We're bidding on the national postal operator's framework tender: a mobile palletizing robot arm for its depots, about 150 a year. People now stack cartons by hand at the conveyor ends, and too many of them get hurt. Lines move with the season, so two people must be able to shift the robot with an ordinary hand pallet truck (forks 540 mm over both, 220 between them, 85 high when lowered). Its base has to stand within 1.5 by 1.25 m, and the whole thing must stay under 1,000 kg.

Cartons weigh up to 20 kg and measure from 250 x 200 to 600 x 400 mm on top. They go close against each other on a pallet at either side of the conveyor end. It has to work from the pallet deck, 150 mm up, to the top of a 2 m stack, and reach 1.5 m from its turning axis at every height. We need six cartons a minute. It's dry and indoors, so IP20 will do. The depots have 380 V three-phase at 16 A on IEC 60309 sockets, and no compressed air. Average draw is 1.9 kW.

There's no fence, and people walk past. A stop can't depend on software and mustn't drop the carton. Someone trapped has to be freed with the power off, and gaps that close on fingers follow ISO 13854. The tool flange is ISO 9409-1-50-4-M6, because they own other tools. The tender scores price and repair by the depots' own fitters, so keep the spares list short. Aim for a works cost under 45,000 euros each, and go easy on tooling money: the framework can be cut after a year.

The designer's answer:

**From pallet deck to a 2 m stack**

1. **The arm rides on a lift.** The gripping face hangs 277 mm under the wrist centre. The wrist centre therefore works from 427 mm (deck level) to 2,377 mm (stack top plus 100 to set down). The hand adds 165 mm of reach, so 1,335 must come from the two links.
   - On a fixed pedestal at the best height, the links need √(1,335² + 975²) = 1,653 mm.
   - With the shoulder travelling from 1,100 to 2,000 mm, they need √(1,335² + 673²) = 1,495 mm.
   - I take 845 + 790 = 1,635 mm, 140 over the need, because an arm at full stretch cannot be steered in or out. With the same reserve the fixed arm needs 1,793 mm. Stretched level, carton, gripper and wrist (about 41 kg) then add 41 × 9.81 × 0.158 = 64 Nm at J2, more than its motor has in hand.

2. **The lift has two stages.** Only 710 mm lies between its base and the disc under the arm, so a single stage of 900 cannot fit. Two aluminium box sections move 450 each. A ball screw drives the middle stage, and two leaf chains double the motion.
   - Force: 2.4 Nm × 2 × 2π / 0.005 m × 0.9 = 5.4 kN at the stage, or 2.7 kN at the arm. The load is estimated at 1.3 kN.
   - Speed is 250 mm/s, so a full stroke upward takes about 3.6 s.
   - Each chain breaks at 10 kN, over seven times the whole load. A slack chain trips a switch.
   - A 12 Nm brake on the screw holds 12 × 2π / 0.005 / 2 = 7.5 kN at the arm, even without the belt.

**Holding 20 kg at full stretch**

3. **Six joints come from three sizes.** This keeps the spares list short. Each joint has a frameless 48 V motor, a hollow strain-wave reducer, a brake and its own drive board. The motor's can centres the reducer with 0.02 mm of play; 0.1 would be loose for a strain-wave gear. Rated torque is motor × ratio × 0.8; the loads are estimates still to be tested.

| Joint | Load, Nm | Rated, Nm | Peak, Nm |
|---|---|---|---|
| J1 | none on a level floor | 960 | 1,400 |
| J2 | 950 | 960 | 1,400 |
| J3 | 451 | 486 | 840 |
| J4 | 102 | 108 | 156 |

   J5 and J6 use the same cartridge as J4. J1's output bearing feels J2's torque as tilt: 1,400 Nm at peak, and a little more from the weight that hangs to one side, against 1,450. J5's bearing takes most of J4's torque in the same way, and J6's bearing takes J5's. Each is good for 156 Nm, so the controller caps the small joints' peak at that, and not at their full 204. All three bearings are to be tested. A stop at speed can load J1's harder, as J2's brake resists up to 10 × 160 = 1,600 Nm: that shock has to be worked out, and a weaker brake fitted if it passes 1,450.

4. **Tubes join cast housings.** The upper arm is 6061 tube, 146 × 4. J2's peak gives 1,400 Nm × 73 mm / 4.3 × 10⁶ mm⁴ = 24 MPa at the pinned end, and about three times that, 72, at the edge of a pin hole; 6061-T6 bears about 95 in long fatigue. Epoxy joins tube and flanges, and cross pins set the axes parallel. One long casting per link would need larger patterns for no gain.

**Gripping from above only**

5. **Suction, with a valve for each cup.** Side clamps need room between cartons, which close stacking forbids. I use 13 × 5 bellows cups of 50 mm at a pitch of 56.
   - At 0.18 bar a cup pulls 0.018 × 1,963 mm² = 35 N.
   - The smallest carton takes 4 × 3 cups, so 424 N against its 196 N.
   - Closed valves keep the uncovered cups from leaking.

6. **A side-channel blower makes the vacuum,** as there is no compressed air. Its 40 mm hose cannot pass the joints' bores, 27 mm at most, so it runs outside the arm in clamps. The hose limits J1 to 230° of swing. Power and data run inside, from board to board. Under the arm, hose and cable share an energy chain with a bend radius of 125.

**People beside it**

7. **Stops act in hardware.** Two contactors in series cut the drives and two separate stop lines; either line closes all six arm brakes. The blower keeps running and the valves latch, so a stop drops no carton. A battery, a key and a hold-to-run button release one axis at a time. Three stop buttons and a safety laser scanner on each side trigger the stop.

8. **The lift must not trap a finger.** The lowered disc stays 28 mm over the lift's cap, and 25 on the buffers. Beside the cap there is less room: the energy chain's bracket closes to 7 mm over its guide. A switching edge lines the well that the disc sinks into. The lift creeps at 20 mm/s over its last 120 mm.

**Standing still, then moving house**

9. **A welded steel base on four levelling casters.** Two steel slabs of 630 × 240 × 100 add 237 kg low down. J2's peak shifts the load by 1,400 / (875 × 9.81) = 163 mm, against about 400 to the side tipping line. Without the slabs it would be 224 mm, and I want a factor of two. Braking a raised arm sideways adds to this and is to be tested. The slabs also carry the controller and the blower. Their screw heads stand 12 mm proud under the floor, so two battens of 15 are welded there for the pallet truck's forks. The worst caster takes about 340 kg of its 500.

**Making 150 a year with little tooling**

- Housings and elbow: A356 sand castings, machined at the seats. Die-casting dies would not pay back at 150 to 300 of a shape. The castings need 2.5 mm of stock at the machined seats.
- Caps: PC-ABS mouldings. Three moulds serve all six.
- Gripper cover: vacuum-formed ABS, which needs only a simple tool.
- Frame, skins and plates: sawn tube and laser-cut steel, welded or folded.
- Lift sections: extruded 6063, with milled grooves for the rails.
- Flanges and motor cans: turned 6061. Shafts: turned 42CrMo4.
- Bought: motors, reducers, bearings, brakes, rails, screw, chains, blower, valves, cups and switchgear.

**Assembly and service**

1. Weld and coat the frame; fit casters and slabs.
2. Build the lift aside, inner column first, and lower it in through the top.
3. Fit the electrical plate, controller, blower, filter and the energy chain's fixed end.
4. Close the skins, well and deck; fit the disc.
5. Build each joint cartridge, then screw it into its housing.
6. Join the links into one arm, bolt down the foot, and fix the arm to it with radial screws. A rubber band covers each such seam; a fitter peels it back to take a joint off.
7. Fit the gripper, which four radial screws hold.
8. Clamp the hose; test earthing, stops and brake release.

**Check against the brief**

- Payload 20 kg: to be tested. J2 has only 10 Nm of rated torque in hand and J4 only 6, so a heavy carton has to be gripped near the gripper's middle.
- Reach 1.5 m at every height: met. With the lift's higher stop it is about 1.55 m at deck level, with the elbow raised to clear the cabinet's edge: √(1,385² + 793²) = 1,596 of the links' 1,635 mm.
- Pallet on either side: the 230° swing spans both. The corners are to be tested in a cell layout, because the hose also limits the wrist.
- Six a minute: to be tested. Full load and full speed are not available together, and lowering right through the creep zone takes 6 of the 10 seconds. The lift's lower stop must rise by 120 mm, clear of that zone; the links then need √(1,335² + 793²) = 1,553 mm, which leaves 82 in reserve. From that height the folded arm can swing the gripper into the cabinet's side, so J2's limits have to be worked out for each height of the lift and each fold of the elbow.
- Carton sizes: the smallest is held with 2.2 times its weight at rest. Quick moves and porous board are to be tested.
- Close stacking: missed beside a taller carton. The gripper is 736 × 289 mm over its screw heads, so it overhangs even the largest carton and cannot go down there. To ask the buyer: may each layer hold cartons of one height only? If not, a gripper no larger than the smallest carton must replace this one, since changing between two by hand would cost the six a minute; its hold on the largest cartons is to be tested.
- Base 1.5 × 1.25 m: met, 1.33 × 1.10 m.
- Mass: met, 855 kg of the 1,000 allowed.
- Pallet truck: the forks enter with the front casters turned fore and aft. They lift the robot by the two battens, which lie 125 mm up and keep them off the slabs' screw heads; to be tested.
- Supply: met for 380 V and 16 A: arm, lift, blower and controls are rated 3 + 0.75 + 1.3 + 0.24 = 5.3 kW, against √3 × 380 × 16 = 10.5 kVA. The 1.9 kW average is to be tested, since the blower alone is rated 1.3 kW.
- People walking past: missed. The scanners sit on the two sides, so the cabinet hides anyone close to its ends. They also sweep upright planes along those sides. They must move to opposite corners and be turned to scan level. Their mounts and leads there have to be worked out, and their view of both ends has to be proved with full pallets in place.
- Stops and release: built in and to be tested, but release is missed for anyone trapped beneath: an opened brake lets the lift or the arm sink further onto them. A means to raise both by hand with the power off must be added. A mains failure, unlike a stop, ends the vacuum and drops the carton. A battery inverter must keep the blower running until the carton is taken off; its size and price have to be worked out.
- ISO 13854: missed. The disc keeps 25 mm over the lift's cap, but the energy chain's bracket closes to 7 mm over its guide. Only the switching edge and the creep speed guard that gap; the lift's higher stop will open it well past 25. When the elbow folds fully, the wrist can also meet the shoulder. J3 needs a fixed stop that keeps the standard's gap there; its angle has to be worked out.
- Tool flange: met, with four M6 on a circle of 50, a pilot of 31.5 and a 6 mm pin hole.
- IP20: to be tested. The slots in skins and floor are at most 11 mm wide, under the limit of 12.5.
- Repair: three joint sizes serve it; swap times to be tested.
- Cost: not costed; parts and labour have to be priced against the 45,000 euros before the bid. Sand casting, sheet work, shared joints and the formed cover serve it. The caps' three moulds, the castings' patterns, the lift sections' dies and the cover's tool are money at risk if the framework is cut.

One more weak spot:
- The lift's carriages sit only 87 mm apart, so J2's peak puts 1,400 / 0.087 / 2 = 8 kN on each. Stiffness and life are to be tested.

Open points, none of them in the model that follows yet:
- Holding up its release: the blower's inverter, the scanners' corners and level scan, the stops for lift and elbow, J2's limits and the shock of its brake, the means to raise lift and arm by hand, and the buyer's answer on layers, with the smaller gripper if it is no.

design.py (build123d, millimetres) builds the pieces and their assembly, and ends with product, the parts list, where each made piece names the folder of its shop programs. Its other words: bodies: what moves as one, the first standing still; joins: how the copies of a body hold; joints: a tree, each at 0 in the pose drawn; stops: copies that meet at the end of a range; couples: gears, screws, belts and cables; springs: their two ends; cables: drawn only; order: each copy with the way it comes from, and how far; show: about six seconds of the product at work; beside: lies by the product; yearly: how many are made in a year; spec: the ratings, loads, sizes and flows of such a product; drives: what moves each axis; tools: tool points with their payload; tolerances: datums, sizes and fits that matter, by piece. Part 1 of 6:

FILE: design.py
"""Palletizing robot: a six-axis arm on a telescopic lift, in a cabinet on casters, with a gripper of 65 suction cups."""

from collections import defaultdict, namedtuple
from math import cos, hypot, pi, radians, sin, tan
from types import SimpleNamespace

from build123d import *


# ---------------------------------------------------------------- Axes
FOOT_LOWEST, LIFT_STROKE = 900, 900
SHOULDER_HEIGHT, UPPER_ARM, FOREARM, ELBOW_OFFSET, TOOL_FACE = 200, 845, 790, 195, 130
SEAM = 1  # between a barrel and the link that it turns
LIFTED, BASE_ANGLE, SHOULDER_ANGLE, ELBOW_ANGLE = 10, -6, 19, -90.5
ELBOW_LIMIT = 168  # either way from straight: the joint itself turns 360, but the J4 barrel then meets the J2 barrel

# ---------------------------------------------------------------- Joints
CAP_SLANT, CAP_WALL, CAP_DISH = 20, 3, 4
CAST_STOCK, CAST_RADIUS, DRAFT = 2.5, 3, 1  # the draft is that of the moulded caps
GLUE_GAP, BUSH_PRESS = 0.06, 0.05  # on the diameter
BAND_STEP, BAND_THICK = 2, 2.5
BEARING_WIDTH, SEAL_WIDTH, LIP = 7, 4, 2
SHIM, DRIVE_FLAT = 1, 1  # the shim behind the rear bearing is picked to leave the rotor 0.05 of end float; depth of the shaft's flats
PILOT_PLAY, PILOT_DEPTH = 0.02, 3
SINK_WALL, SINK_LAND, GAP_PAD = 3.3, (62, 76), 1  # under the bridges of J1 to J3: 17 W at 1 K/W into the rear flange
SINK_HOLE, BRAKE_LEAD, SINK_SCREW_ANGLE = 7, 1.4, 60  # the hole is for the brake's leads
BOARD_THICK, HEAD_ROOM, BRAKE_FLANGE, MOTOR_RING = 1.6, 4, 3, 4.5
POWER_POLE, PLUG_DEPTH, PLUG_RISE, PLUG_WALL = 10.16, 40, 3, 5.5  # the board connectors of 76 A, for cores of 10 mm2; header and plug together
SOCKET_ANGLES = {"stub": 0, "shaft": 180, "brake": 112, "motor": 270}


def joint_size(**sizes):
    """The sizes of one joint. z runs along its axis toward the cap, from where the stub's axis crosses it."""
    j = SimpleNamespace(**sizes)
    j.inside = j.barrel - 2 * j.wall
    j.mouth = j.inside - 1
    j.spline_top = j.reducer_length - j.out
    j.shoulder = j.spline_top + j.can_flange
    j.ring_top = j.shoulder + 2 * j.case_screw + 2
    j.bearing_foot = j.spline_top + SEAL_WIDTH + LIP
    j.can_floor = j.bearing_foot + BEARING_WIDTH
    j.core_foot = j.can_floor + 2 + j.winding
    j.can_top = j.core_foot + j.stack + j.winding + 2
    j.can = j.stator + 2 * j.can_wall
    j.rear_top = j.can_top + BEARING_WIDTH + SHIM + LIP
    j.board_z = j.rear_top + BRAKE_FLANGE + j.standoff
    j.shaft_foot, j.shaft_top = j.spline_top - j.spline + 2, j.board_z - 6.5
    j.shaft_end = j.journal - 1
    j.flat = j.shaft_end / 2 - DRIVE_FLAT
    j.seal = j.journal + 10
    j.track = max(j.shaft_end - 1, j.board_hole + 12)  # the output's encoder ring reaches under the whole read head
    j.rotor_seat = j.journal + 3
    j.pilot = j.cup + 14
    j.phase_pitch = j.phase + 2.3
    j.lug_depth = 3 * j.cap_screw + 4
    return j


BIG_PARTS = dict(  # J1 to J3 share bearings, brake, encoders and board
    kind="Large", journal=45, bearing=58, shaft_bore=34, tube=30, tube_bore=27, case_start=0,
    tail=37, tail_seat=36.98, tail_length=4, tail_play=0.02, inner_seal=37,
    brake=80, brake_holes=12, standoff=25, standoff_circle=88, standoff_angles=(30, 90, 150, 210, 330),
    board=124, board_hole=28, socket=(14, 32, 13), socket_circle=93, shaft_socket_circle=98, pole=POWER_POLE, safety_angle=58, safety_lead=5.5, safety_drop=7,
    can_wall=7, rear_screw=4, cap_screw=4, lug=14, lead=5)
LARGE = joint_size(  # J1 and J2
    name="Large", barrel=208, wall=6, out=122, top=122, rim=67, stub=202, stub_end=127, blend=8, cap_edge=16, cap_circle=174,
    band=16, spigot=186, radial_screw=6, radial_count=20, radial_length=16, flange_disc=12, flange_rim=18,
    reducer=190, reducer_length=90, race=152, output=124, output_width=30, cup=126, spline=24, case_flange=68,  # size 50
    case_screw=8, case_count=14, case_circle=174, case_length=90, output_screw=10, output_count=12, output_circle=100, output_length=30,
    can_flange=8, ring_bore=154, stator=126, stator_bore=84, stack=46, winding=10, phase=5, **BIG_PARTS)
MEDIUM = joint_size(  # J3
    name="Medium", barrel=182, wall=6, out=100, top=106, rim=59, stub=176, stub_end=138, blend=8, cap_edge=13, cap_circle=152,
    band=14, spigot=160, radial_screw=5, radial_count=16, radial_length=16, flange_disc=10, flange_rim=18,
    reducer=160, reducer_length=72, race=122, output=96, output_width=24, cup=102, spline=20, case_flange=48,  # size 40
    case_screw=8, case_count=10, case_circle=144, case_length=70, output_screw=10, output_count=8, output_circle=76, output_length=25,
    can_flange=8, ring_bore=122, stator=104, stator_bore=68, stack=28, winding=8, phase=4, **BIG_PARTS)
SMALL = joint_size(  # J4 to J6
    name="Small", barrel=118, wall=4, out=88, top=74, rim=40, stub=114, stub_end=76, blend=4, cap_edge=11, cap_circle=95,
    band=15, spigot=100, radial_screw=4, radial_count=8, radial_length=12, flange_disc=7, flange_rim=13,
    reducer=107, reducer_length=52, nose=86, output=70, output_width=16, cup=63, spline=14, case_flange=22,  # size 25
    case_screw=4, case_count=8, case_circle=98, case_length=35, output_screw=5, output_count=8, output_circle=56, output_length=16,
    can_flange=5, ring_bore=86, stator=70, stator_bore=44, stack=22, winding=6, phase=2,
    kind="Small", journal=25, bearing=37, shaft_bore=18, tube=17, tube_bore=13, case_start=22.5,
    tail=19, tail_seat=19, tail_length=10, tail_play=0.12, inner_seal=0,
    brake=50, brake_holes=3, standoff=20, standoff_circle=58, standoff_angles=(90, 210, 330),
    board=82, board_hole=16, socket=(9, 14, 7), socket_circle=68, shaft_socket_circle=68, pole=3.3, safety_angle=28, safety_lead=4, safety_drop=3.8,
    can_wall=6, rear_screw=3, cap_screw=3, lug=9, lead=3)
BRAKE_SOCKET, SAFETY_SOCKET, READ_HEAD = (6, 7, 5), (18, 13, 9), (4, 8, 3.4)
WRIST_STEP = SMALL.out + SEAM + SMALL.stub_end

# ---------------------------------------------------------------- Links
FOOT_D, FOOT_RIM, FOOT_FLAT, FOOT_FLARE, FOOT_CORNER = 238, 14, 100, 20, 9
FOOT_HEIGHT = SHOULDER_HEIGHT - LARGE.out - SEAM
FOOT_CIRCLE, FOOT_BOLTS, FOOT_SOCKET_Z = 218, 6, 36
FOOT_DOWEL, FOOT_SLOT = 8, (10, 8.02, 11)  # long, wide and deep: one dowel stands in a hole and one in a slot, so any foot goes on any disc
FOOT_GLAND, ARM_CABLE = (25, 33, 28), 16  # thread, across and long; the cable is fast in the foot, and has its plug at the controller
UPPER_TUBE, FORE_TUBE, TUBE_WALL, TUBE_SPIGOT = 146, 114, 4, 35
TUBE_PIN = (5, 10)  # two at each end set the axes parallel and back up the epoxy; they are filled and painted over
SHOULDER_STUB, SHOULDER_FLANGE, SHOULDER_PILOT, SHOULDER_CIRCLE, SHOULDER_SCREWS = 120, 14, 156, 176, 10
ELBOW_BAND, ELBOW_LIP, WRIST_LIP = 22, 7, 3
ELBOW_DROP = ELBOW_OFFSET - MEDIUM.out - SEAM
ELBOW_TURN, ELBOW_NECK, ELBOW_END, ELBOW_WALL = 100, 132, 200, 5
TOOL_BARREL, TOOL_MOUTH, TOOL_RING, TOOL_D, TOOL_SOCKET_Z = 70, 112, 12, 116, -112
TOOL_CIRCLE, TOOL_PILOT = 50, 31.5  # ISO 9409-1-50-4-M6
UPPER_LENGTH = UPPER_ARM - SHOULDER_STUB - SHOULDER_FLANGE - MEDIUM.stub_end - ELBOW_LIP
FORE_LENGTH = FOREARM - ELBOW_END - SMALL.stub_end - WRIST_LIP

Housing = namedtuple("Housing", "size low mouth stub_end stub_bore band")
BASE_HOUSING = Housing(LARGE, LARGE.out, LARGE.mouth, LARGE.stub_end, LARGE.spigot, LARGE.band)
SHOULDER_HOUSING = Housing(LARGE, LARGE.out, LARGE.mouth, SHOULDER_STUB, SHOULDER_PILOT, 0)
ELBOW_HOUSING = Housing(MEDIUM, MEDIUM.out, MEDIUM.mouth, MEDIUM.stub_end, MEDIUM.spigot, ELBOW_BAND)
WRIST_HOUSING = Housing(SMALL, SMALL.out, SMALL.mouth, SMALL.stub_end, SMALL.spigot, SMALL.band)
TOOL_HOUSING = Housing(SMALL, TOOL_BARREL, TOOL_MOUTH, SMALL.stub_end, SMALL.spigot, SMALL.band)

# ---------------------------------------------------------------- Hose
HOSE, HOLDER_HEIGHT, HOLDER_LENGTH, HOLDER_EAR, HOLDER_SCREWS = 40, 45, 36, 12, 56
COUPLING = 44
SADDLE, SADDLE_THICK, SADDLE_CIRCLE, SADDLE_POST = 114, 8, 98, 50  # it spreads the hose's pull over the J1 cap
UPPER_CLAMPS, UPPER_HOSE, FORE_CLAMPS, FORE_HOSE = (235, 660), 170, (216, 640), 145  # along the link; from its axis
UPPER_LEAN, FORE_LEAN, SADDLE_TURN = 20, 25, 75  # the holders lean toward J1; the one on J1 lies across its stub

# ---------------------------------------------------------------- Gripper (z = 0 at the tool flange)
CUP, CUP_PITCH, CUP_COLUMNS, CUP_ROWS, CUP_HEIGHT = 50, 56, 13, 5, 50
G_QUARTER = (13.16, 1.337)  # G1/4
GRIPPER_SHIFT = CUP_PITCH
SPACER_D, SPACER_HEIGHT = 80, 30
SPACER_PLAY = 0.1  # the spacer's pilot leaves the dowel room to find its hole
SPIGOT_D, SPIGOT_ROOT, COLLAR_FLOOR, COLLAR_CIRCLE = 68, 7, 6, 56  # the gripper's collar slips over the spacer, and four radial screws hold it
SPIGOT_END = SPACER_HEIGHT - COLLAR_FLOOR - 0.5
MOUNT_FROM, MOUNT_TO, MOUNT_WIDTH, MOUNT_THICK = -105, 160, 250, 6
MANIFOLD, CHANNEL, CHANNEL_DEPTH, LID = (728, 278, 12), 32, 9.5, 2
GASKET, GASKET_FREE = 1, 1.5  # a washer at each screw stops the squeeze at a third
MANIFOLD_CORNER = 14
POST_D, POST_HEIGHT = 14, 49
POST_LINES, BOARD_LINES = (-2.5, 1.5), (3.5, 4.5)  # in cup pitches from the middle; the channels there stop short of them
LID_TOP = -SPACER_HEIGHT - MOUNT_THICK - POST_HEIGHT + GASKET + LID
MANIFOLD_FOOT = LID_TOP - LID - GASKET - MANIFOLD[2]
BANK, BANK_SCREWS, FEED_Y = (22, 264, 22), (-127, -84, -28, 84, 127), CUP_PITCH / 2  # no port lies over 56 from a screw
INLET_X, INLET_D, INLET_SEAL, SEAL_ROOM = CUP_PITCH / 2, 24, 28, 1.6  # O-rings 28 x 2, squeezed by a fifth
COVER_WALL, COVER_SKIRT, COVER_HEIGHT, COVER_RISE, COVER_LEAN = 2.8, 24, 65, 12, 3  # the wall is what forming leaves of a sheet of 4
COVER_LEDGE, COVER_EDGE = (2, 4), 10  # the ledge over the skirt, wide and high; the radius round the top
VENT, LONG_VENT, VENT_GROUP, VENT_PITCH, VENT_FOOT = (3, 15), 22, 7, 8, 31  # every seventh slot is long
VALVE_BOARD, VALVE_BOARD_X, VALVE_STANDOFF, BOARD_CORNER = (68, 124), sum(BOARD_LINES) / 2 * CUP_PITCH, 30, 3
TARGET, TARGET_X = (185, 262, 2), -258

# ---------------------------------------------------------------- Cabinet
WIDTH, LENGTH, DECK_Z, CORNER = 810, 1120, 890, 40
FRAME_FOOT, FRAME_DEPTH, FRAME_WALL, END_CAP = 140, 80, 5, 5
BEAM, BEAM_WIDTH, BEAM_Y = 1100, 100, -600
FLOOR, TOP_FRAME, DECK, SKIN, CASTER_PLATE = 15, 10, 5, 2, 12
FRAME_TOP = FRAME_FOOT + FRAME_DEPTH
FLOOR_TOP = FRAME_FOOT + FLOOR
MEMBER_FROM, MEMBER_TO = BEAM_Y + BEAM_WIDTH / 2, LENGTH / 2 - FRAME_DEPTH
TOP_FRAME_Z = DECK_Z - DECK - TOP_FRAME
POST, POST_Y, SILL, SILL_LENGTH = (40, 60, 5), 490, 40, 700
LEDGE, DOCK_BACKING = (2 * POST_Y - POST[1], 30, 10), (660, 100, 10)  # behind the aprons' feet and behind the docking bar
SKIN_SCREW_Z, SKIN_SCREW_OFFSET, SKIN_TOP_X, SILL_SCREW = (300, 800), 15, 118, (205, 248)
SKIN_FOOT = FRAME_TOP + 2
APRON_TOP, SIDE_FLANGE, APRON_SCREW_Z, DOOR_SCREW_Z = 440, 18, (300, 410), (480, 800)  # a fixed apron under each door carries the scanner and the mains cable
DOOR_PIN_Z, GRIP, GRIP_AT = 850, (100, 36), (300, 600)  # a door hangs on two pins while its screws are out
CASTERS = [(-450, BEAM_Y, 0), (450, BEAM_Y, 180), (-345, 505, 90), (345, 505, 90)]  # x, y, the way the wheel trails
CASTER_HOLES, WHEEL, CASTER_TRAIL = 82, 96, 44
WEIGHT, WEIGHT_Y = (630, 240, 100), 340
WEIGHT_TOP = FLOOR_TOP + WEIGHT[2]
FORK_BATTEN = (560, 40, 15)  # under the floor, between the weights' screws: it keeps a pallet truck's forks off their heads
DECK_WINDOW, DECK_REAR, DECK_FRONT, DECK_POCKET = 708, -510, 410, (220, 70, 470)
UPPER_WINDOW, LOWER_WINDOW, TRAY_DEPTH = (0, 810, 272, 108), (-63, 683, 146, 116), 22  # x, z, wide, high
ISOLATOR_AT, ENTRY_AT, ENTRY = (78, 814), (-45, 803), (60, 30)
ANTENNA_AT, ANTENNA, ANTENNA_THREAD = (-115, 830), (8, 85, 30), (6.35, 10, 0.71)  # across, long and standing off; SMA, 1/4-36
CELL_CABLE, TIE_BAND, CELL_TIES = 6, (4, 1.2), ((-172, -605, 570), (-260, -630, 400))  # the network cables to the cell, and their ties
BUTTONS = {"Reset button": (-116, 707), "Lamp button": (-79, 707), "Stop button": (-32, 707), "Service socket": (-39, 652)}
BUTTON_HOLE, GLAND_HOLE = 22.3, 20.3  # IEC 60947-5-1; M20
CLINCH_HOLE, EARTH_STUD = 5.4, 5  # for a self-clinching nut M4 and a stud M5
DOOR_EARTH, APRON_EARTH, REAR_EARTH, FRONT_EARTH, FRAME_EARTH = (-440, 830), (50, 370), (300, 830), (-300, 645), (335, -412)
FAN_WINDOW, PANEL_VENT_D = (76, 686, 120, 122), 112  # the upper fan sits on a panel of its own
FAN_VENTS, OUTLET_VENTS, VENT_D, FAN_HOLES = [FAN_WINDOW[:2], (0, 418)], [(-200, 420), (200, 420)], 124, 105
SIDE_STOP, MAINS_GLAND = (-400, 795), (-380, 290)  # y, z
RELEASE = {"Release key": (-340, 735), "Release button": (-340, 685)}  # in the right door: the key picks one axis, and its brake opens while the button is held
SCANNER_Z, JUNCTION_Z, BRACKET = 287, 360, (90, 155, 55, 4)  # bracket: wide, high, standing off, thick
BRACKET_Z = 322
DOCK, DOCK_Z, DOCK_BOLTS = (120, 50, 6), 810, (-300, -180, -60, 60, 180, 300)
LIDAR_Y, LIDAR_LEAD_Y, LIDAR_FLANGE = -425, -340, 4
LIDAR_SIZE, LIDAR_FINS, LIDAR_FIN_PITCH = 65, 8, 7
LIDAR_PORT_Z, LIDAR_SOCKET, LIDAR_PLUG = 25, 10, 25  # M12 connector: its height over the deck, and how far socket and plug stand out

# ---------------------------------------------------------------- Lift, at its lowest
DISC_D, DISC, DECK_GAP = 250, 20, 3
EDGE_WIDTH, EDGE_TOP, EDGE_LEAD = 22, DECK_Z + 1, (139, 0)  # a switching edge lines the well that the disc sinks into; the lift creeps at 20 mm/s over its last 120
WELL, WELL_Y, WELL_GAP, WELL_SCREWS = (360, 410, 2), -45, 4, (165, 115)  # the well's floor closes the cabinet round the stage
LIFT_BASE, BASE_Y = (380, 336, 15), 44
BASE_TOP = FLOOR_TOP + LIFT_BASE[2]
DISC_FOOT = FOOT_LOWEST - DISC
FINGER_GAP, CHAIN_RESERVE, STAGE_CAP = 25, 3, 3
COLUMN_TOP = DISC_FOOT - CHAIN_RESERVE - FINGER_GAP - STAGE_CAP
STAGE, STAGE_FOOT, STAGE_PLATE = (140, 176, 10), 217, 12
COLUMN, COLUMN_FOOT, COLUMN_PLATE = (110, 96, 15), 234, 10
RAIL_LENGTH = COLUMN_TOP - COLUMN_FOOT
RAIL_PITCH, GUIDE_HEIGHT, CARRIAGE, CARRIAGE_THREAD = 60, 30, (44, 77.5), 6  # HGR20 and HGH20CA
RAIL_GROOVE, GUIDE_PLAY = (20, 1.5), 0.02  # each rail lies in a milled groove, and each pair of carriages in the channel of a carriage plate
CARRIAGE_Z = (723, 810)
GUIDE_Z = sum(CARRIAGE_Z) / 2
CARRIAGE_PLATE, PAD, PAD_LIP, FACING, GUIDE_SHIM = (80, 160, 8), (52, 140, 9), 3, 0.5, 0.5  # its pad keys into a window; the shim is peeled to close the stack
UPRIGHT, UPRIGHT_X = (240, 80, 10), STAGE[0] / 2 + GUIDE_HEIGHT
TIE, TIE_Z = (2 * UPRIGHT_X, 60, 10), 760
CHAIN_X, ROLLER_Y, ROLLER_Z, ROLLER_PITCH, CHAIN = 50, 76, GUIDE_Z, 44, 8
LEAF_PITCH, LEAF_WIDTH, LEAF_PIN, LEAF_LINKS = 9.525, 6.5, 3.3, 54  # LL0622 breaks at 10 kN, so either chain bears seven times the whole load
CLEVIS, CLEVIS_PIN = (12, 10, 22), 14  # the head of a chain's anchor, and the height of its pin
PIN_HEAD, PIN_TIP, PIN_PLAY, PIN_FLOAT = (5.5, 1.2), 2, 0.02, 0.1  # a head on one side of the clevis and a clip on the other keep the pin in
PIN_CLIP, PIN_GROOVE = (6, 1.94, 0.6), (2.3, 0.65)  # DIN 6799, 2.3: across, mouth and thick
ANCHOR, TAKE_UP, SLACK_DROP = 10, 25, 5  # the anchor bolt's thread; it takes up two links or 2% of wear, and drops when its chain is slack or broken
NUT_M10, THIN_NUT_M10, FLAG = (16, 8.4), (16, 5), (56, 3)
SLACK_SPRING, SPRING_SEAT, SLACK_SWITCH = (16, 1.2, 22), (17, 9), 20  # across, wire and free length; its counterbore; the switch from the bolt
SHROUD_Y, SHROUD_EDGE, SHROUD_RADIUS, SHROUD_SCREWS = 107, 66, 16, (250, 535, 820)  # sheet over each chain, its roller and the carriage plate
TRACK, TRACK_WALL, TRACK_RADIUS, TRACK_LINK = (54, 84), (3, 5), 125, 30  # the energy chain: a closed tube that bends in x, at 7.8 diameters of the arm's cable
TRACK_AT, TRACK_LOOP_Z, TRACK_TOP = (-80, -166), 315, 795  # its moving strand; the loop's centre; the top of its fixed end
TRACK_END, TRACK_FLANGE, TRACK_SCREWS, TRACK_GUIDE = 24, (86, 6), (36, 25), (86, 102, 8)
LUG_HOSE, LUG_CABLE, LUG, LUG_R = (TRACK_AT[0], -153), (TRACK_AT[0], -192), (88, 104), 14
MOTOR_Y, MOTOR_Z, MOTOR_CIRCLE, MOTOR_PLATE, MOTOR_SHAFT = 171.5, 217, 90, 10, 19
PULLEY_Z, PULLEY_WIDTH, BELT_PITCH, MOTOR_TEETH, SCREW_TEETH, SCREW_LEAD = 177, 25, 5, 24, 48, 5  # HTD 5M
SCREW_JOURNAL, THRUST_BEARING, SUPPORT_D, SUPPORT_FLANGE = 20, (52, 28), 62, (92, 6)  # ZKLN2052
KEY, KEY_DEPTH, PULLEY_HUB = (6, 20), 3.5, 30  # DIN 6885 A 6 x 6 x 20
SCREW_BRAKE, BRAKE_SEAT, BRAKE_CIRCLE, BRAKE_LEAD_Y = (94, 20), 17, 83, -61  # it hangs between a pallet jack's forks
CIRCLIP, CIRCLIP_GROOVE = 2, (55, 2.15)  # DIN 472, 52 x 2
STAGE_STROKE = LIFT_STROKE / 2

# ---------------------------------------------------------------- Controls and vacuum plant
PANEL_X, PANEL_WIDTH, PANEL, PANEL_FLANGE, PANEL_SCREWS = 268, 880, 4, 34, (248, 420)
PANEL_TOP, PANEL_SLOT, WIDE_WASHER = TOP_FRAME_Z - 10, (14, 9), (18, 1.6)  # it stands on the weights, and slotted brackets take up the weldment's scatter
PANEL_BRACKET, PANEL_BRACKET_Y, PANEL_BRACKET_SCREWS = (45, 60, 30), 415, (27, 37)  # legs and width; the screws from its corner
LANE_FOOT, LANE_Z, LANE_TOP = 540, 600, 660  # a duct runs between two rows of devices
PANEL_WINDOWS, PANEL_WINDOW, GUARD = {"rear": -390, "middle": -150, "front": 140}, (70, 54, 12), (2, 6)  # the edge guard's wall and lip
DIN_RAIL, DIN_BARB = (35, 7.5, 1), 0.6  # IEC 60715, TH 35
DIN_RAILS = {1: ("Upper DIN rail", -120, 735, 620, (-230, -80, 80, 280)), -1: ("Lower DIN rail", -55, 480, 160, (-70, 70))}  # by row: y, z, long, screws
END_STOP, END_STOPS = (8, 44, 34), ((-419, 1), (174, 1), (-113, -1), (4, -1))  # y and row
ON_RAIL = {  # y, wide, high, deep, row
    "Terminal block": (-380, 70, 50, 55, 1), "Circuit breaker": (-300, 54, 85, 80, 1), "Contactor": (-240, 54, 80, 95, 1),
    "Second contactor": (-180, 54, 80, 95, 1), "Stop breaker": (-140, 18, 85, 80, 1), "Safety controller": (-70, 100, 100, 115, 1),
    "Network switch": (20, 60, 115, 95, 1), "Blower starter": (80, 45, 90, 100, 1), "Control supply": (140, 60, 125, 120, 1),
    "Arm breaker": (-100, 18, 85, 80, -1), "Brake release unit": (-40, 80, 120, 110, -1)}
SCREWED = {
    "Lift resistor": (260, 50, 165, 45, 1), "Braking resistor": (340, 80, 185, 45, 1),
    "Arm supply": (-280, 280, 180, 65, -1), "Lift drive": (100, 60, 170, 115, -1), "Vision computer": (290, 260, 190, 80, -1)}
DEVICES = ON_RAIL | SCREWED
DUCT_WALL, DUCT_SLOT, DUCT_PITCH, TOWER_DUCT_SCREW, CROSS_DUCT_X = 2, 12, 20, 140, -60
DUCTS = {  # wide, deep, long, screws
    "Panel duct": (80, 80, PANEL_WIDTH, (-300, 0, 300)), "Riser duct": (60, 40, 150, (-50, 50)), "Upright duct": (40, 40, 460, (-190, 190)),
    "Cross duct": (60, 40, 560, (-TOWER_DUCT_SCREW - CROSS_DUCT_X, TOWER_DUCT_SCREW - CROSS_DUCT_X)), "Mains duct": (40, 40, 280, (-100, 100))}
RISER_Y, BACK_DUCT_Y, UPRIGHT_DUCT_Z, MAINS_DUCT_AT = -400, -90, 560, (-165, -500)
CLIP, CLIP_AXIS = (16, 6.4), 6  # its foot and its bore
PANEL_EARTH = (-380, 820)
CONTROLLER, CONTROLLER_AT = (505, 257, 432), (-40, -345)
ARM_CONNECTOR, ARM_SOCKET = (40, 12, 45, 100), (-200, 65)  # thread, its length, across, and long with the plug in; its place on the controller
BLOWER_X, BLOWER_PORTS, BLOWER_PORT_Z, FILTER_X = 40, 55, 42, -240
EXHAUST_ELBOW, SILENCER_D = 36, 66  # the silencer blows out through the front skin
HANGER_X, HANGER_Y, HOSE_KNEE = TRACK_AT[0] - 2 * TRACK_RADIUS, -100, 12  # the hose leaves the energy chain through an elbow, which a holder clamps

# ---------------------------------------------------------------- Features
PITCH = {3: 0.5, 4: 0.7, 5: 0.8, 6: 1, 8: 1.25, 10: 1.5, 12: 1.75}
CLEARANCE = {3: 3.4, 4: 4.5, 5: 5.5, 6: 6.6, 8: 9, 10: 11, 12: 13.5}  # ISO 273
SUNK = 0.2  # a countersunk head under its face
ON_BASE = (Align.CENTER, Align.CENTER, Align.MIN)
FLIP, ALONG_X = Rot(180, 0, 0), Rot(0, 90, 0)

# A row of like holes. Each place lies in a hole's mouth, with z pointing out of the metal.
Holes = namedtuple("Holes", "places d depth through tap pitch thread sink reamed", defaults=(True, 0, 0, 0, 0, False))


def play(d):
    """The clearance of a pilot in its seat."""
    return round(d / 1250, 2)


def clear(places, m, depth):
    return Holes(places, CLEARANCE[m], depth)


def countersunk(places, m, depth):
    return Holes(places, CLEARANCE[m], depth, sink=2.24 * m + 2 * SUNK)


def tapped(places, m, length, through=False, pitch=None):
    pitch = pitch or PITCH[m]
    core = round((m - pitch) * 20) / 20
    return Holes(places, core, length if through else length + 2.5 * pitch, through, m, pitch, length)


def reamed(places, d, depth, through=False):
    return Holes(places, d, depth, through, reamed=True)


def circle(count, d, z=0, start=0, down=False):
    return [Rot(0, 0, start + k * 360 / count) * Pos(d / 2, 0, z) * (FLIP if down else Location()) for k in range(count)]


def radial(count, d, z, start=0):
    return [Rot(0, 0, start + k * 360 / count) * Pos(d / 2, 0, z) * ALONG_X for k in range(count)]


def spots(points, z=0, down=False):
    return [Pos(x, y, z) * (FLIP if down else Location()) for x, y in points]


def corners(x, y, centre=(0, 0)):
    return [(centre[0] + a * x, centre[1] + b * y) for a in (-1, 1) for b in (-1, 1)]


def moved(place, places):
    return [place * p for p in places]


def facing(point, way):
    """A place at the point, with z along the way."""
    return Plane(origin=point, z_dir=way).location


def drill(*rows):
    for row in rows:
        depth = row.depth + 0.4 * row.through
        r = max(row.tap, row.d) / 2
        mouth = [(row.sink / 2 + 0.3, 0.3), (r, r - row.sink / 2)] if row.sink else [(r, 0.3)]
        foot = [(r, -row.thread), (row.d / 2, -row.thread), (row.d / 2, -depth)] if row.tap and row.thread < row.depth else [(r, -depth)]
        half = [(0, 0.3), *mouth, *foot, (0, -depth - 0.29 * row.d * row.reamed)]
        tool = Solid.revolve(Face(Wire.make_polygon([(r, 0, z) for r, z in half])), 360, Axis.Z)
        add([tool.moved(place) for place in row.places], mode=Mode.SUBTRACT)


def chamfered(points):
    """Corners (r, z), or (r, z, chamfer) where the edge is broken."""
    out = []
    for k, (r, z, *cut) in enumerate(points):
        for r1, z1, *_ in (points[k - 1], points[(k + 1) % len(points)]) if cut else ():
            share = cut[0] / hypot(r1 - r, z1 - z)
            out.append((r + (r1 - r) * share, z + (z1 - z) * share))
        out += [] if cut else [(r, z)]
    return out


def outline(points):
    """A sketch from corners (x, y), or (x, y, radius) where they are rounded."""
    with BuildSketch() as sketch:
        Polygon(*[p[:2] for p in points], align=None)
        for x, y, *radius in points:
            if radius:
                fillet(sketch.vertices().sort_by_distance((x, y, 0))[0], radius[0])
    return sketch.sketch


def turn(section, mode=Mode.ADD, at=Location(), rounded=False):
    """Revolves a half section (r, z) about the z axis of a place. A third size is a corner's chamfer, or its radius."""
    revolve(at * Plane.XZ.location * outline(section if rounded else chamfered(section)), Axis.Z.located(at), mode=mode)


def ring(d, bore, z0, z1, mode=Mode.ADD, at=Location()):
    turn([(bore / 2, z0), (d / 2, z0), (d / 2, z1), (bore / 2, z1)], mode, at)


def block(x, y, z0, z1, radius=0, mode=Mode.ADD, at=Location()):
    with BuildSketch(Plane(at * Pos(0, 0, z0))) as sketch:
        RectangleRounded(x, y, radius) if radius else Rectangle(x, y)
    extrude(sketch.sketch, z1 - z0, mode=mode)


def fold(path, thick, radius, plane, width):
    """Sheet that is bent along a path; its metal lies left of the path, and half the width to each side of the plane."""
    ways = [(Vector(b) - Vector(a)).normalized() for a, b in zip(path, path[1:])]
    left = [Vector(-w.Y, w.X) * thick for w in ways]
    near, far = [path[0]], [tuple(Vector(path[0]) + left[0])[:2]]
    for k, point in enumerate(path[1:-1]):
        inward = ways[k].cross(ways[k + 1]).Z > 0
        near.append((*point, radius + thick * inward))
        far.append((*tuple(Vector(point) + left[k] + left[k + 1])[:2], radius + thick * (not inward)))
    section = outline([*near, path[-1], tuple(Vector(path[-1]) + left[-1])[:2], *far[::-1]])
    extrude(plane.offset(-width / 2).location * section, width, dir=plane.z_dir)


def make_box_tube(section, length, holes=()):
    """Box section along z, from 0."""
    wide, high, wall = section
    with BuildPart() as tube:
        block(wide, high, 0, length, box_radius(section))
        block(wide - 2 * wall, high - 2 * wall, 0, length, max(box_radius(section) - wall, 0), Mode.SUBTRACT)
        drill(*holes)
    return tube.part


def box_radius(section):
    return section[2] + 2 if section[2] < 8 else 3  # steel is rolled, the thick aluminium extruded


def make_plate(size, radius=0, holes=()):
    with BuildPart() as plate:
        block(size[0], size[1], 0, size[2], radius)
        drill(*holes)
    return plate.part


def make_turned(section, holes=()):
    with BuildPart() as piece:
        turn(section)
        drill(*holes)
    return piece.part


def make_ring(d, bore, z0, z1):
    with BuildPart() as piece:
        ring(d, bore, z0, z1)
    return piece.part


# ---------------------------------------------------------------- Standard parts
CAP_HEAD = {3: 5.5, 4: 7, 5: 8.5, 6: 10, 8: 13, 10: 16, 12: 18}
CAP_KEY = {3: 2.5, 4: 3, 5: 4, 6: 5, 8: 6, 10: 8, 12: 10}
FLAT_KEY = {3: 2, 4: 2.5, 5: 3, 6: 4, 8: 5, 10: 6}
BUTTON_HEAD = {3: 5.7, 4: 7.6, 5: 9.5, 6: 10.5}
STANDARDS = {"Cap": "ISO4762", "Countersunk": "ISO10642", "Button": "ISO7380", "Set": "ISO4026"}


def make_screw(kind, m, length):
    shank = [(0, -length), (m / 2, -length, 0.12 * m)]
    with BuildPart() as screw:
        if kind == "Cap":
            top, key = m, CAP_KEY[m]
            turn([*shank, (m / 2, 0), (CAP_HEAD[m] / 2, 0), (CAP_HEAD[m] / 2, top, 0.1 * m), (0, top)])
        elif kind == "Button":
            top, key, r = 0.55 * m, FLAT_KEY[m], BUTTON_HEAD[m] / 2
            turn([*shank, (m / 2, 0), (r, 0), (r, 0.08 * m), (0.8 * r, 0.33 * m), (0.44 * r, top), (0, top)])
        elif kind == "Set":
            top, key = 0, m / 2
            turn([*shank, (m / 2, 0), (0, 0)])
        else:
            top, key = 0, FLAT_KEY[m]
            turn([*shank, (m / 2, -0.62 * m), (1.12 * m, 0), (0, 0)])
        with BuildSketch(Plane.XY.offset(top)):
            RegularPolygon(key / 2, 6, major_radius=False)
        extrude(amount=-0.45 * m, mode=Mode.SUBTRACT)
    return screw.part


def make_nut(m, across, high):
    with BuildPart() as nut:
        with BuildSketch():
            RegularPolygon(across / 2, 6, major_radius=False)
            Circle(m / 2, mode=Mode.SUBTRACT)
        extrude(amount=high)
    return nut.part


def make_dowel(d, length):
    return make_turned([(0, 0), (d / 2, 0, 0.1 * d), (d / 2, length, 0.1 * d), (0, length)])


def make_standoff(m, length, stud):
    """Hexagon standoff, male and female."""
    with BuildPart() as standoff:
        with BuildSketch():
            RegularPolygon(CAP_HEAD[m] / 2, 6, major_radius=False)
        extrude(amount=length)
        ring(m, 0, -stud, 0)
        ring(m, 0, length - 3 * m, length, Mode.SUBTRACT)
    return standoff.part


def make_o_ring(bore, cord=2):
    with BuildPart() as seal:
        Torus((bore + cord) / 2, cord / 2)
    return seal.part


# ---------------------------------------------------------------- Housings and caps
STUB = ALONG_X  # z along a housing's stub


def rim_plane(j, above=0):
    return Plane(Pos(0, 0, j.rim + above) * Rot(0, -CAP_SLANT, 0))


def cap_seats(j):
    """The tops of the four lugs that take the cap's screws."""
    return [Pos(0, 0, round(j.rim + p.position.X * tan(radians(CAP_SLANT)) - 0.4 * j.lug)) * p for p in circle(4, j.cap_circle, start=45)]


def seam_screws(j, band):
    """Radial screws under a seam band; z = 0 at the stub's end."""
    return radial(j.radial_count, j.stub - 2 * BAND_STEP, -band / 2, 180 / j.radial_count)


def seam_holes(j, band, at=Location()):
    return countersunk(moved(at, seam_screws(j, band)), j.radial_screw, (j.stub - j.spigot) / 2 - BAND_STEP)


def spigot_holes(j, band, z, through=False):
    length = j.radial_length - (j.stub - j.spigot) / 2 + BAND_STEP + 1.5
    return tapped(radial(j.radial_count, j.spigot, z - band / 2, 180 / j.radial_count), j.radial_screw, length, through)


def stub_depth(h):
    return h.band + 1 if h.band else 6


def housing_skin(h, stock=0):
    """Barrel and stub, with stock on their three ends."""
    j = h.size
    with BuildPart() as skin:
        with Locations(Rot(0, 0, 180) * Pos(0, 0, -j.out - j.blend)):
            Cylinder(j.barrel / 2, j.out + j.top + 2 * j.blend, align=ON_BASE)
        with Locations(STUB):
            Cylinder(j.stub / 2, h.stub_end + stock, align=ON_BASE)
        fillet(skin.edges().filter_by(GeomType.BSPLINE), j.blend)
        split(bisect_by=rim_plane(j, stock), keep=Keep.BOTTOM)
        split(bisect_by=Plane.XY.offset(-h.low - stock), keep=Keep.TOP)
    return skin.part


def lead_radius(j, d):
    """Where a lead runs up beside the motor."""
    return j.can / 2 + 2.4 * d + 2


def case_places(j, z):
    return circle(j.case_count, j.case_circle, z, j.case_start, True)


def barrel_room(h, reach):
    """What the barrel's core leaves: the reducer's room, the shoulder ring and the motor's room."""
    j, inside = h.size, h.size.inside / 2
    mouth, pilot, pilot_foot = j.mouth / 2 - CAST_STOCK, j.reducer / 2 - CAST_STOCK, j.spline_top - 4
    with BuildPart() as room:
        turn([(0, -h.low - reach), (mouth, -h.low - reach), (mouth, -h.low + 11), (inside, -h.low + 16, CAST_RADIUS),
              (inside, pilot_foot - 8, CAST_RADIUS), (pilot, pilot_foot),
              (pilot, j.shoulder - CAST_STOCK, 2), (j.ring_bore / 2, j.shoulder - CAST_STOCK), (j.ring_bore / 2, j.ring_top), (inside, j.ring_top, 2),
              (inside, j.top + reach), (0, j.top + reach)], at=Rot(0, 0, 180), rounded=True)
        notch = lead_radius(j, j.phase) + j.phase / 2 + 1
        block(notch, 3 * j.phase_pitch + 1, j.shoulder - CAST_STOCK - 3, j.ring_top + 3, CAST_RADIUS,
              at=Rot(0, 0, SOCKET_ANGLES["motor"]) * Pos(notch / 2, 0, 0))  # the phase leads pass the shoulder ring here
    return room.part


def stub_room(h, reach):
    j, inside, land = h.size, h.size.stub / 2 - h.size.wall, h.stub_bore / 2 - CAST_STOCK
    step = h.stub_end - (h.band + 2 if h.band else 24)
    with BuildPart() as room:
        turn([(0, 0), (inside, 0), (inside, step - 6, CAST_RADIUS), (land, step), (land, h.stub_end + reach), (0, h.stub_end + reach)], at=STUB, rounded=True)
        ring(j.barrel - 0.5, 0, -j.out, j.ring_top + 3, Mode.SUBTRACT, Rot(0, 0, 180))
    return room.part


def housing_room(h, reach=10):
    j = h.size
    with BuildPart() as room:
        add([barrel_room(h, reach), stub_room(h, reach)])
        for seat in cap_seats(j):
            with BuildSketch(Plane(seat)):
                SlotCenterPoint((j.lug, 0), (0, 0), j.lug)
            extrude(amount=-j.lug_depth, mode=Mode.SUBTRACT)
    return room.part


def shoulder_screws():
    return circle(SHOULDER_SCREWS, SHOULDER_CIRCLE, start=90)


def housing_holes(h):
    j, end = h.size, STUB * Pos(0, 0, h.stub_end)
    return [tapped(case_places(j, j.shoulder), j.case_screw, j.ring_top - j.shoulder, True),
            tapped(cap_seats(j), j.cap_screw, j.lug_depth, True),
            seam_holes(j, h.band, end) if h.band else tapped(moved(end, shoulder_screws()), 8, 19)]


def make_housing(h):
    j, end = h.size, STUB * Pos(0, 0, h.stub_end)
    with BuildPart() as housing:
        add(housing_skin(h))
        add(housing_room(h), mode=Mode.SUBTRACT)
        back = Rot(0, 0, 180)
        ring(j.reducer + play(j.reducer), 0, -h.low, j.shoulder, Mode.SUBTRACT, back)
        turn([(0, -h.low), (h.mouth / 2 + 0.5, -h.low), (h.mouth / 2, -h.low + 0.5), (h.mouth / 2, -h.low + mouth_depth(h)), (0, -h.low + mouth_depth(h))],
             Mode.SUBTRACT, back)
        turn([(0, 0), (h.stub_bore / 2 + 0.5, 0), (h.stub_bore / 2, -0.5), (h.stub_bore / 2, -stub_depth(h)), (0, -stub_depth(h))], Mode.SUBTRACT, end)
        if h.band:
            ring(j.stub + 10, j.stub - 2 * BAND_STEP, -h.band, 0, Mode.SUBTRACT, end)
        drill(*housing_holes(h))
    return housing.part


def mouth_depth(h):
    return 16 if h.mouth == h.size.mouth else 8


def holder_holes(z):
    return spots([(0, -HOLDER_SCREWS / 2), (0, HOLDER_SCREWS / 2)], z)


def cap_dome(j, under):
    """The cap's outside, or what lies that far under it."""
    top, dish, lean = j.top - under, 0.3 * j.barrel + 0.4 * under, tan(radians(DRAFT))
    r = j.barrel / 2 - under
    section = [(0, 0), (r + j.rim * lean, 0), (r - (top - j.rim) * lean, top, j.cap_edge - under), (dish, top, 4 - under / 2),
               (dish - CAP_DISH, top - CAP_DISH, 1.5 + under / 2), (0, top - CAP_DISH)]
    with BuildPart() as dome:
        revolve(Plane.XZ.location * outline(section), Axis.Z)
        split(bisect_by=rim_plane(j), keep=Keep.TOP)
    return dome.part


def cap_well(j, seat, wall=0, short=0):
    """The well that a screw goes down, or the boss round it."""
    r, hole, high = CAP_HEAD[j.cap_screw] / 2 + 0.4 + wall, CLEARANCE[j.cap_screw] / 2, j.top - seat.position.Z - short
    foot = [(r, 0)] if wall else [(hole, 0), (hole, CAP_WALL), (r, CAP_WALL)]
    return [(0, 0), *foot, (r + high * tan(radians(DRAFT)), high), (0, high)]


def saddle_screws(z):
    return circle(4, SADDLE_CIRCLE, z, SADDLE_TURN)

def saddle_holes():
    return [clear(saddle_screws(SADDLE_THICK), 4, SADDLE_THICK), tapped(moved(Rot(0, 0, SADDLE_TURN), holder_holes(SADDLE_THICK)), 5, SADDLE_THICK, True)]


def make_saddle():
    with BuildPart() as saddle:
        ring(SADDLE, 0, 0, SADDLE_THICK)
        drill(*saddle_holes())
    return saddle.part


def base_cap_holes():
    return [clear(saddle_screws(LARGE.top - CAP_DISH), 4, CAP_WALL)]


def make_cap(j, holes=()):
    with BuildPart() as cap:
        add(cap_dome(j, 0))
        add(cap_dome(j, CAP_WALL), mode=Mode.SUBTRACT)
        for seat in cap_seats(j):
            turn(cap_well(j, seat, 0.6 * CAP_WALL, CAP_WALL - 0.5), at=seat)
            turn(cap_well(j, seat), Mode.SUBTRACT, seat)
        drill(*holes)
    return cap.part


def band_section(j):
    return j.stub - 2 * BAND_STEP + 2 * BAND_THICK - 1, BAND_THICK  # diameter and wall: it is stretched by 1


def make_band(j, width):
    d, wall = band_section(j)
    return make_ring(d, d - 2 * wall, -width, 0)


# ---------------------------------------------------------------- Inside a joint
def can_section(j):
    """The housing centres the can by its flange, and the can centres the circular spline by its spigot."""
    seat, foot, rim = (j.stator + GLUE_GAP) / 2, j.spline_top, (j.reducer + play(j.reducer) / 2) / 2
    spigot, tip = (j.pilot - PILOT_PLAY) / 2, foot - PILOT_DEPTH + 0.5
    return [(j.seal / 2, foot, 0.4), (j.pilot / 2 - 4, foot), (j.pilot / 2 - 4, tip), (spigot, tip, 0.4), (spigot, foot),
            (rim, foot, 0.5), (rim, j.shoulder, 0.5),
            (j.can / 2, j.shoulder), (j.can / 2, j.can_top, 0.5), (seat, j.can_top, 0.5),
            (seat, j.core_foot), (seat - 2, j.core_foot), (seat - 2, j.can_floor), (j.bearing / 2, j.can_floor, 0.4),
            (j.bearing / 2, j.bearing_foot), (j.bearing / 2 - 2, j.bearing_foot),
            (j.bearing / 2 - 2, foot + SEAL_WIDTH), (j.seal / 2, foot + SEAL_WIDTH)]


def rear_screws(j, z):
    return circle(4, j.stator + j.can_wall, z, 30)


def motor_leads(j):
    """Where the three phases leave the can."""
    middle = radial(1, j.can, j.can_top - 3 - j.winding / 2, SOCKET_ANGLES["motor"])[0]
    return [middle * Pos(0, k * j.phase_pitch, 0) for k in (-1, 0, 1)]


def can_holes(j):
    return [clear(case_places(j, j.spline_top), j.case_screw, j.can_flange),
            tapped(rear_screws(j, j.can_top), j.rear_screw, 3 * j.rear_screw), Holes(motor_leads(j), round(j.phase + 1.3), j.can_wall + 1)]


def make_motor_can(j):
    return make_turned(can_section(j), can_holes(j))


def rear_flange_section(j):
    pilot, seat = j.stator / 2, (j.bearing + GLUE_GAP / 2) / 2
    return [(seat, j.can_top - 1.5, 0.4), (pilot, j.can_top - 1.5, 0.4), (pilot, j.can_top),
            (j.can / 2, j.can_top), (j.can / 2, j.rear_top, 0.5), (seat - 2, j.rear_top, 0.3),
            (seat - 2, j.rear_top - LIP), (seat, j.rear_top - LIP)]


def standoff_places(j, z):
    return [circle(1, j.standoff_circle, z, angle)[0] for angle in j.standoff_angles]


def sink_screws(j, z):
    """The heat sink has screws of its own, so the board bears no load."""
    return circle(3, j.standoff_circle, z, SINK_SCREW_ANGLE) * (j is not SMALL)


def rear_flange_holes(j):
    return [clear(rear_screws(j, j.rear_top), j.rear_screw, j.rear_top - j.can_top + 1.5),
            tapped(standoff_places(j, j.rear_top) + sink_screws(j, j.rear_top), 3, j.rear_top - j.can_top + 1.5, True)]


def make_rear_flange(j):
    return make_turned(rear_flange_section(j), rear_flange_holes(j))


def rotor_shaft_section(j):
    foot, top = j.shaft_foot, j.shaft_top
    end, journal, collar, seat = (j.shaft_end - GLUE_GAP) / 2, (j.journal + 0.01) / 2, j.journal / 2 + 2.5, (j.rotor_seat - GLUE_GAP) / 2  # journals k5
    seal_room = [(j.shaft_bore / 2, foot + SEAL_WIDTH), (j.inner_seal / 2, foot + SEAL_WIDTH)] * bool(j.inner_seal)
    return [*seal_room, ((j.inner_seal or j.shaft_bore) / 2, foot, 0.4), (end, foot, 0.4), (end, j.spline_top - 2), (journal, j.spline_top - 2),
            (journal, j.can_floor), (collar, j.can_floor), (collar, j.core_foot),
            (seat, j.core_foot), (seat, j.can_top), (journal, j.can_top), (journal, j.rear_top), (end, j.rear_top), (end, top, 0.4),
            (j.tail_seat / 2, top, 0.4), (j.tail_seat / 2, top - j.tail_length), (j.shaft_bore / 2, top - j.tail_length)]


def shaft_flats(j):
    """From and to: the flats that drive the wave generator and the brake's hub."""
    return (j.shaft_foot, j.spline_top - 2), (j.rear_top, j.shaft_top)


def make_rotor_shaft(j):
    with BuildPart() as shaft:
        turn(rotor_shaft_section(j))
        for z0, z1 in shaft_flats(j):
            block(4, j.journal, z0, z1, mode=Mode.SUBTRACT, at=Pos(j.flat + 2, 0, 0))
    return shaft.part


def flat_in_bore(j, z0, z1):
    block(DRIVE_FLAT + 0.2, 2 * (j.shaft_end * DRIVE_FLAT) ** 0.5, z0, z1, at=Pos(j.flat + GLUE_GAP / 2 + DRIVE_FLAT / 2 + 0.1, 0, 0))


def make_shim_ring(j):
    return make_ring(j.bearing - 0.2, j.bearing - 5, 0, SHIM)


def output_tube_section(j):
    """Its thin wall gives to the output bearing's tilt with about 50 N at the tail."""
    seat, top, fit = -j.out - j.flange_disc, j.board_z - HEAD_ROOM, (j.tube + 1 - GLUE_GAP) / 2
    return [(j.tube_bore / 2, seat - 2, 0.6), (j.tube / 2 + 2.5, seat - 2, 0.4), (j.tube / 2 + 2.5, seat), (fit, seat), (fit, -j.out - 1),
            ((j.tube - j.tail_play) / 2, -j.out), ((j.tube - j.tail_play) / 2, top, 0.4), (j.tube_bore / 2, top, 0.6)]


def make_output_tube(j):
    return make_turned(output_tube_section(j))


def seal_seat(j):
    return j.mouth - 3.4


def skirt_section(j, end):
    """The side of an output flange that faces the reducer, from the O-ring's skirt to the bore."""
    r, z, pilot = j.mouth / 2 - 0.5, -j.out, (j.output + play(j.output)) / 2
    return [(r, -end + 3.5), (seal_seat(j) / 2, -end + 3.5), (seal_seat(j) / 2, -end + 6), (r, -end + 6),
            (r, -end + 10, 0.8), (r - 6, -end + 10, 0.5), (r - 6, z + 2),
            (pilot, z + 2, 0.4), (pilot, z), ((j.tube + 1) / 2, z, 0.3)]


def output_flange_section(j):
    stop, spigot, under = -j.out - SEAM, (j.spigot - play(j.spigot)) / 2, -j.out - j.flange_disc
    foot = stop - j.band + 0.5
    return [((j.tube + 1) / 2, under, 0.3), (spigot - j.flange_rim, under), (spigot - j.flange_rim, foot, 0.5),
            (spigot, foot, 0.8), (spigot, stop), (j.mouth / 2 - 0.5, stop), *skirt_section(j, j.out)]


def output_screws(j):
    return circle(j.output_count, j.output_circle, -j.out - j.flange_disc, down=True)


def output_flange_holes(j):
    return [clear(output_screws(j), j.output_screw, j.flange_disc), spigot_holes(j, j.band, -j.out - SEAM)]


def make_output_flange(j):
    return make_turned(output_flange_section(j), output_flange_holes(j))


def make_stator(j):
    foot, top, r, bore = j.core_foot, j.core_foot + j.stack, j.stator / 2, j.stator_bore / 2
    return make_turned([(bore, foot), (bore + 2, foot), (bore + 2, foot - j.winding, 1.5), (r - 3, foot - j.winding, 1.5),
                        (r - 3, foot), (r, foot), (r, top), (r - 3, top),
                        (r - 3, top + j.winding, 1.5), (bore + 2, top + j.winding, 1.5), (bore + 2, top), (bore, top)])


def make_rotor(j):
    return make_ring(j.stator_bore - 1.2, j.rotor_seat, j.core_foot, j.core_foot + j.stack)


def make_bearing_ring(j, outer):
    r, face, play = (j.bearing if outer else j.journal) / 2, j.journal / 2 + 2.5, 0.05 * outer
    track = [(face + play, BEARING_WIDTH), (face + play, 5), (face + 1.5 + play, BEARING_WIDTH / 2), (face + play, 2), (face + play, 0)]
    plain = [(j.journal / 2 + (3.2 if outer else 1.9), z) for z in (BEARING_WIDTH, 0)]
    return make_turned([(r, 0, 0.3), (r, BEARING_WIDTH, 0.3), *(plain if j is SMALL else track)])


def make_shaft_seal(shaft, seat):
    """Its lip faces the grease, toward -z."""
    r, bore = seat / 2, shaft / 2
    return make_turned([(bore, 0), (bore + 1, 0), (bore + 1.5, 2.8), (r - 1.2, 2.8), (r - 1.2, 0), (r + 0.1, 0),
                        (r + 0.1, SEAL_WIDTH), (bore + 0.8, SEAL_WIDTH), (bore, 1)])


def make_bush(j):
    return make_ring(j.tail + BUSH_PRESS, j.tube, -j.tail_length, 0)


def make_tail_ring(j, outer):
    r, face, wide = (j.tail if outer else j.tube) / 2, j.tube / 2 + 1.3 + 0.05 * outer, j.tail_length
    return make_turned([(r, -wide, 0.2), (r, 0, 0.2), (face, 0), (face, -1), (face + 1, -wide / 2), (face, 1 - wide), (face, -wide)])


def heat_sink_section(j):
    """A cup over the brake; z = 0 on the rear flange. Its land lies under the transistors, and the sockets' pins clear its shelf."""
    bore, top, (inner, outer) = j.standoff_circle / 2 + 4.2, BRAKE_FLANGE + j.standoff - GAP_PAD, SINK_LAND
    return [(bore, 0, 0.4), (bore + SINK_WALL, 0, 0.4), (bore + SINK_WALL, top - 2.5, 0.5), (outer / 2, top - 2.5), (outer / 2, top, 0.3),
            (inner / 2, top, 0.3), (inner / 2, top - 6.5, 0.3), (bore, top - 6.5)]


def sink_shelf(j):
    return heat_sink_section(j)[2][1]


def sink_lead_hole(j):
    return radial(1, 2 * heat_sink_section(j)[1][0], BRAKE_FLANGE + 4, SOCKET_ANGLES["brake"])


def heat_sink_holes(j):
    return [Holes(standoff_places(j, sink_shelf(j)), 7, 4), countersunk(sink_screws(j, sink_shelf(j)), 3, 4), Holes(sink_lead_hole(j), SINK_HOLE, SINK_WALL)]


def make_heat_sink(j):
    return make_turned(heat_sink_section(j), heat_sink_holes(j))


def make_brake(j):
    """Spring-applied brake: coil and armature on a flange; z = 0 on the rear flange."""
    with BuildPart() as brake:
        ring(j.standoff_circle + 8, j.journal + 6, 0, BRAKE_FLANGE)
        ring(j.brake, j.journal + 6, BRAKE_FLANGE, j.standoff - 6)
        ring(j.brake - 6, 0, BRAKE_FLANGE, BRAKE_FLANGE + 3, Mode.SUBTRACT)
        drill(clear(circle(j.brake_holes, j.standoff_circle, BRAKE_FLANGE, j.standoff_angles[0]), 3, BRAKE_FLANGE))
    return brake.part


def make_brake_disc(j):
    with BuildPart() as disc:
        hub = BRAKE_FLANGE + j.standoff - HEAD_ROOM - MOTOR_RING
        ring(j.journal + 5, j.shaft_end, 0, hub)
        flat_in_bore(j, 0, hub)
        ring(j.brake - 8, j.journal, BRAKE_FLANGE + 0.2, BRAKE_FLANGE + 2.8)
    return disc.part


def make_motor_ring(j):
    bore, clear_of, r = j.shaft_end / 2, j.track / 2 + 0.5, j.journal / 2 + 7
    step = [(bore, -2.5), (clear_of, -2.5), (clear_of, 0)] if clear_of > bore else [(bore, 0)]
    return make_turned([(bore, -MOTOR_RING), *step, (r, 0), (r, -MOTOR_RING)])


def make_output_ring(j):
    return make_ring(j.track, j.tube, -2, 0)


def socket_places(j):
    """On the drive board; x points to a socket's mouth."""
    def at(angle, d):
        return circle(1, d, BOARD_THICK, angle)[0]
    return {"stub": at(SOCKET_ANGLES["stub"], j.socket_circle), "shaft": at(SOCKET_ANGLES["shaft"], j.shaft_socket_circle) * Rot(0, 0, 180),
            "motor": at(SOCKET_ANGLES["motor"], j.socket_circle), "brake": at(SOCKET_ANGLES["brake"], j.board - 5 - BRAKE_SOCKET[0]),
            "safety": at(j.safety_angle, j.board - 5 - SAFETY_SOCKET[0])}


def head_places(j):
    """Under the drive board, over the output's ring and the motor's."""
    return [Rot(0, 0, angle) * Pos(r, 0, 0) * FLIP for angle, r in ((0, j.board_hole / 2 + 4), (180, j.journal / 2 + 4))]


def make_socket(size, fused=False):
    """A keyed socket with its plug in it; a fused one has a blade fuse in its plus pole. A lead's crimp contacts latch in the plug after it is threaded."""
    deep, wide, high = size
    with BuildPart() as socket:
        block(deep, wide, 0, high, 0.6)
        block(deep / 2, wide / 4, high, high + 1, at=Pos(deep / 4, 0, 0))
        if fused:
            block(3.8, 11, high, high + 5, 0.6, at=Pos(2.2 - deep / 2, 0, 0))
    return socket.part


def make_power_socket(fused=False):
    """A header with three places of 76 A; on the bus, the data pair shares the third. The plug stands clear of the board."""
    deep, wide, high = LARGE.socket
    with BuildPart() as socket:
        block(deep, wide, 0, high, 0.6)
        block(PLUG_DEPTH - deep, wide - 1, PLUG_RISE, high, 1, at=Pos(PLUG_DEPTH / 2, 0, 0))
        block(deep, wide / 4, high, high + 1, at=Pos(deep / 2, 0, 0))
        if fused:
            block(3.8, 11, high, high + 5, 0.6, at=Pos(2.2 - deep / 2, 0, 0))
    return socket.part


def make_drive_board(j):
    with BuildPart() as board:
        ring(j.board, j.board_hole, 0, BOARD_THICK)
        drill(Holes(standoff_places(j, BOARD_THICK), 3.2, BOARD_THICK))
    return board.part


def case_holes(j, z):
    return clear(case_places(j, z), j.case_screw, j.case_flange)


def make_circular_spline(j):
    with BuildPart() as spline:
        ring(j.reducer, j.cup + 0.4, j.spline_top - j.spline, j.spline_top)
        ring(j.pilot, 0, j.spline_top - PILOT_DEPTH, j.spline_top, Mode.SUBTRACT)
        drill(case_holes(j, j.spline_top - j.spline))
    return spline.part


def make_flexspline(j):
    floor, r = -j.out + j.output_width, j.cup / 2
    return make_turned([(j.tube / 2 + 1, floor), (j.output / 2 - 6, floor), (j.output / 2 - 6, floor + 2), (r, floor + 2),
                        (r, j.spline_top - 1), (r - 1, j.spline_top - 1), (r - 1, floor + 3),
                        (j.tube / 2 + 8, floor + 3), (j.tube / 2 + 8, floor + 6), (j.tube / 2 + 1, floor + 6)])


def make_wave_generator(j):
    with BuildPart() as generator:
        ring(j.cup - 2.3, j.shaft_end, *shaft_flats(j)[0])
        flat_in_bore(j, *shaft_flats(j)[0])
    return generator.part


def make_output_inner_ring(j):
    """In J1 to J3 it reaches up round the flexspline's cup, where the rollers run on the widest circle that the case screws leave."""
    floor, top = -j.out + j.output_width, j.spline_top - j.spline - 2
    with BuildPart() as inner:
        ring(j.output, j.tube + 2, -j.out, floor)
        if j is not SMALL:
            turn([(j.output / 2, floor - 8), (j.race / 2, floor - 8, 1), (j.race / 2, top), (j.cup / 2 + 2, top), (j.cup / 2 + 2, floor), (j.output / 2, floor)])
        drill(Holes(circle(j.output_count, j.output_circle, -j.out, down=True), j.output_screw, j.output_width - 3, False))
    return inner.part


def make_output_outer_ring(j):
    foot, race, flange, top = -j.out + 3, -j.out + j.output_width, j.spline_top - j.case_flange, j.spline_top - j.spline
    if j is not SMALL:
        return make_turned([(j.race / 2 + 0.05, flange), (j.reducer / 2, flange, 0.5), (j.reducer / 2, top), (j.race / 2 + 0.05, top)], [case_holes(j, flange)])
    return make_turned([(j.output / 2 + 0.05, foot), (j.nose / 2, foot, 1), (j.nose / 2, flange), (j.reducer / 2, flange, 0.5),
                        (j.reducer / 2, top), (j.cup / 2 + 5, top), (j.cup / 2 + 5, race),
                        (j.output / 2 + 0.05, race)], [case_holes(j, flange)])


# ---------------------------------------------------------------- Foot, tubes, elbow and tool end
def foot_section():
    j, seat = LARGE, FOOT_HEIGHT - LARGE.band
    return [(j.spigot / 2, 0, 0.5), (FOOT_D / 2, 0, 0.5), (FOOT_D / 2, FOOT_RIM + 2),
            (j.barrel / 2 + 2, seat - 6), (j.stub / 2, seat), (j.stub / 2 - BAND_STEP, seat),
            (j.stub / 2 - BAND_STEP, FOOT_HEIGHT, 0.3), (j.spigot / 2, FOOT_HEIGHT, 0.5)]


FOOT_POCKETS = [*((k * 360 / FOOT_BOLTS, 13) for k in range(FOOT_BOLTS)), (-90, 23)]  # angle and half width; the last holds the gland of the arm's cable


def foot_pocket(angle, half):
    mouth = half + 26 * tan(radians(FOOT_FLARE))
    return Rot(0, 0, angle) * outline([(FOOT_FLAT + 26, -mouth), (FOOT_FLAT, -half, FOOT_CORNER), (FOOT_FLAT, half, FOOT_CORNER), (FOOT_FLAT + 26, mouth)])
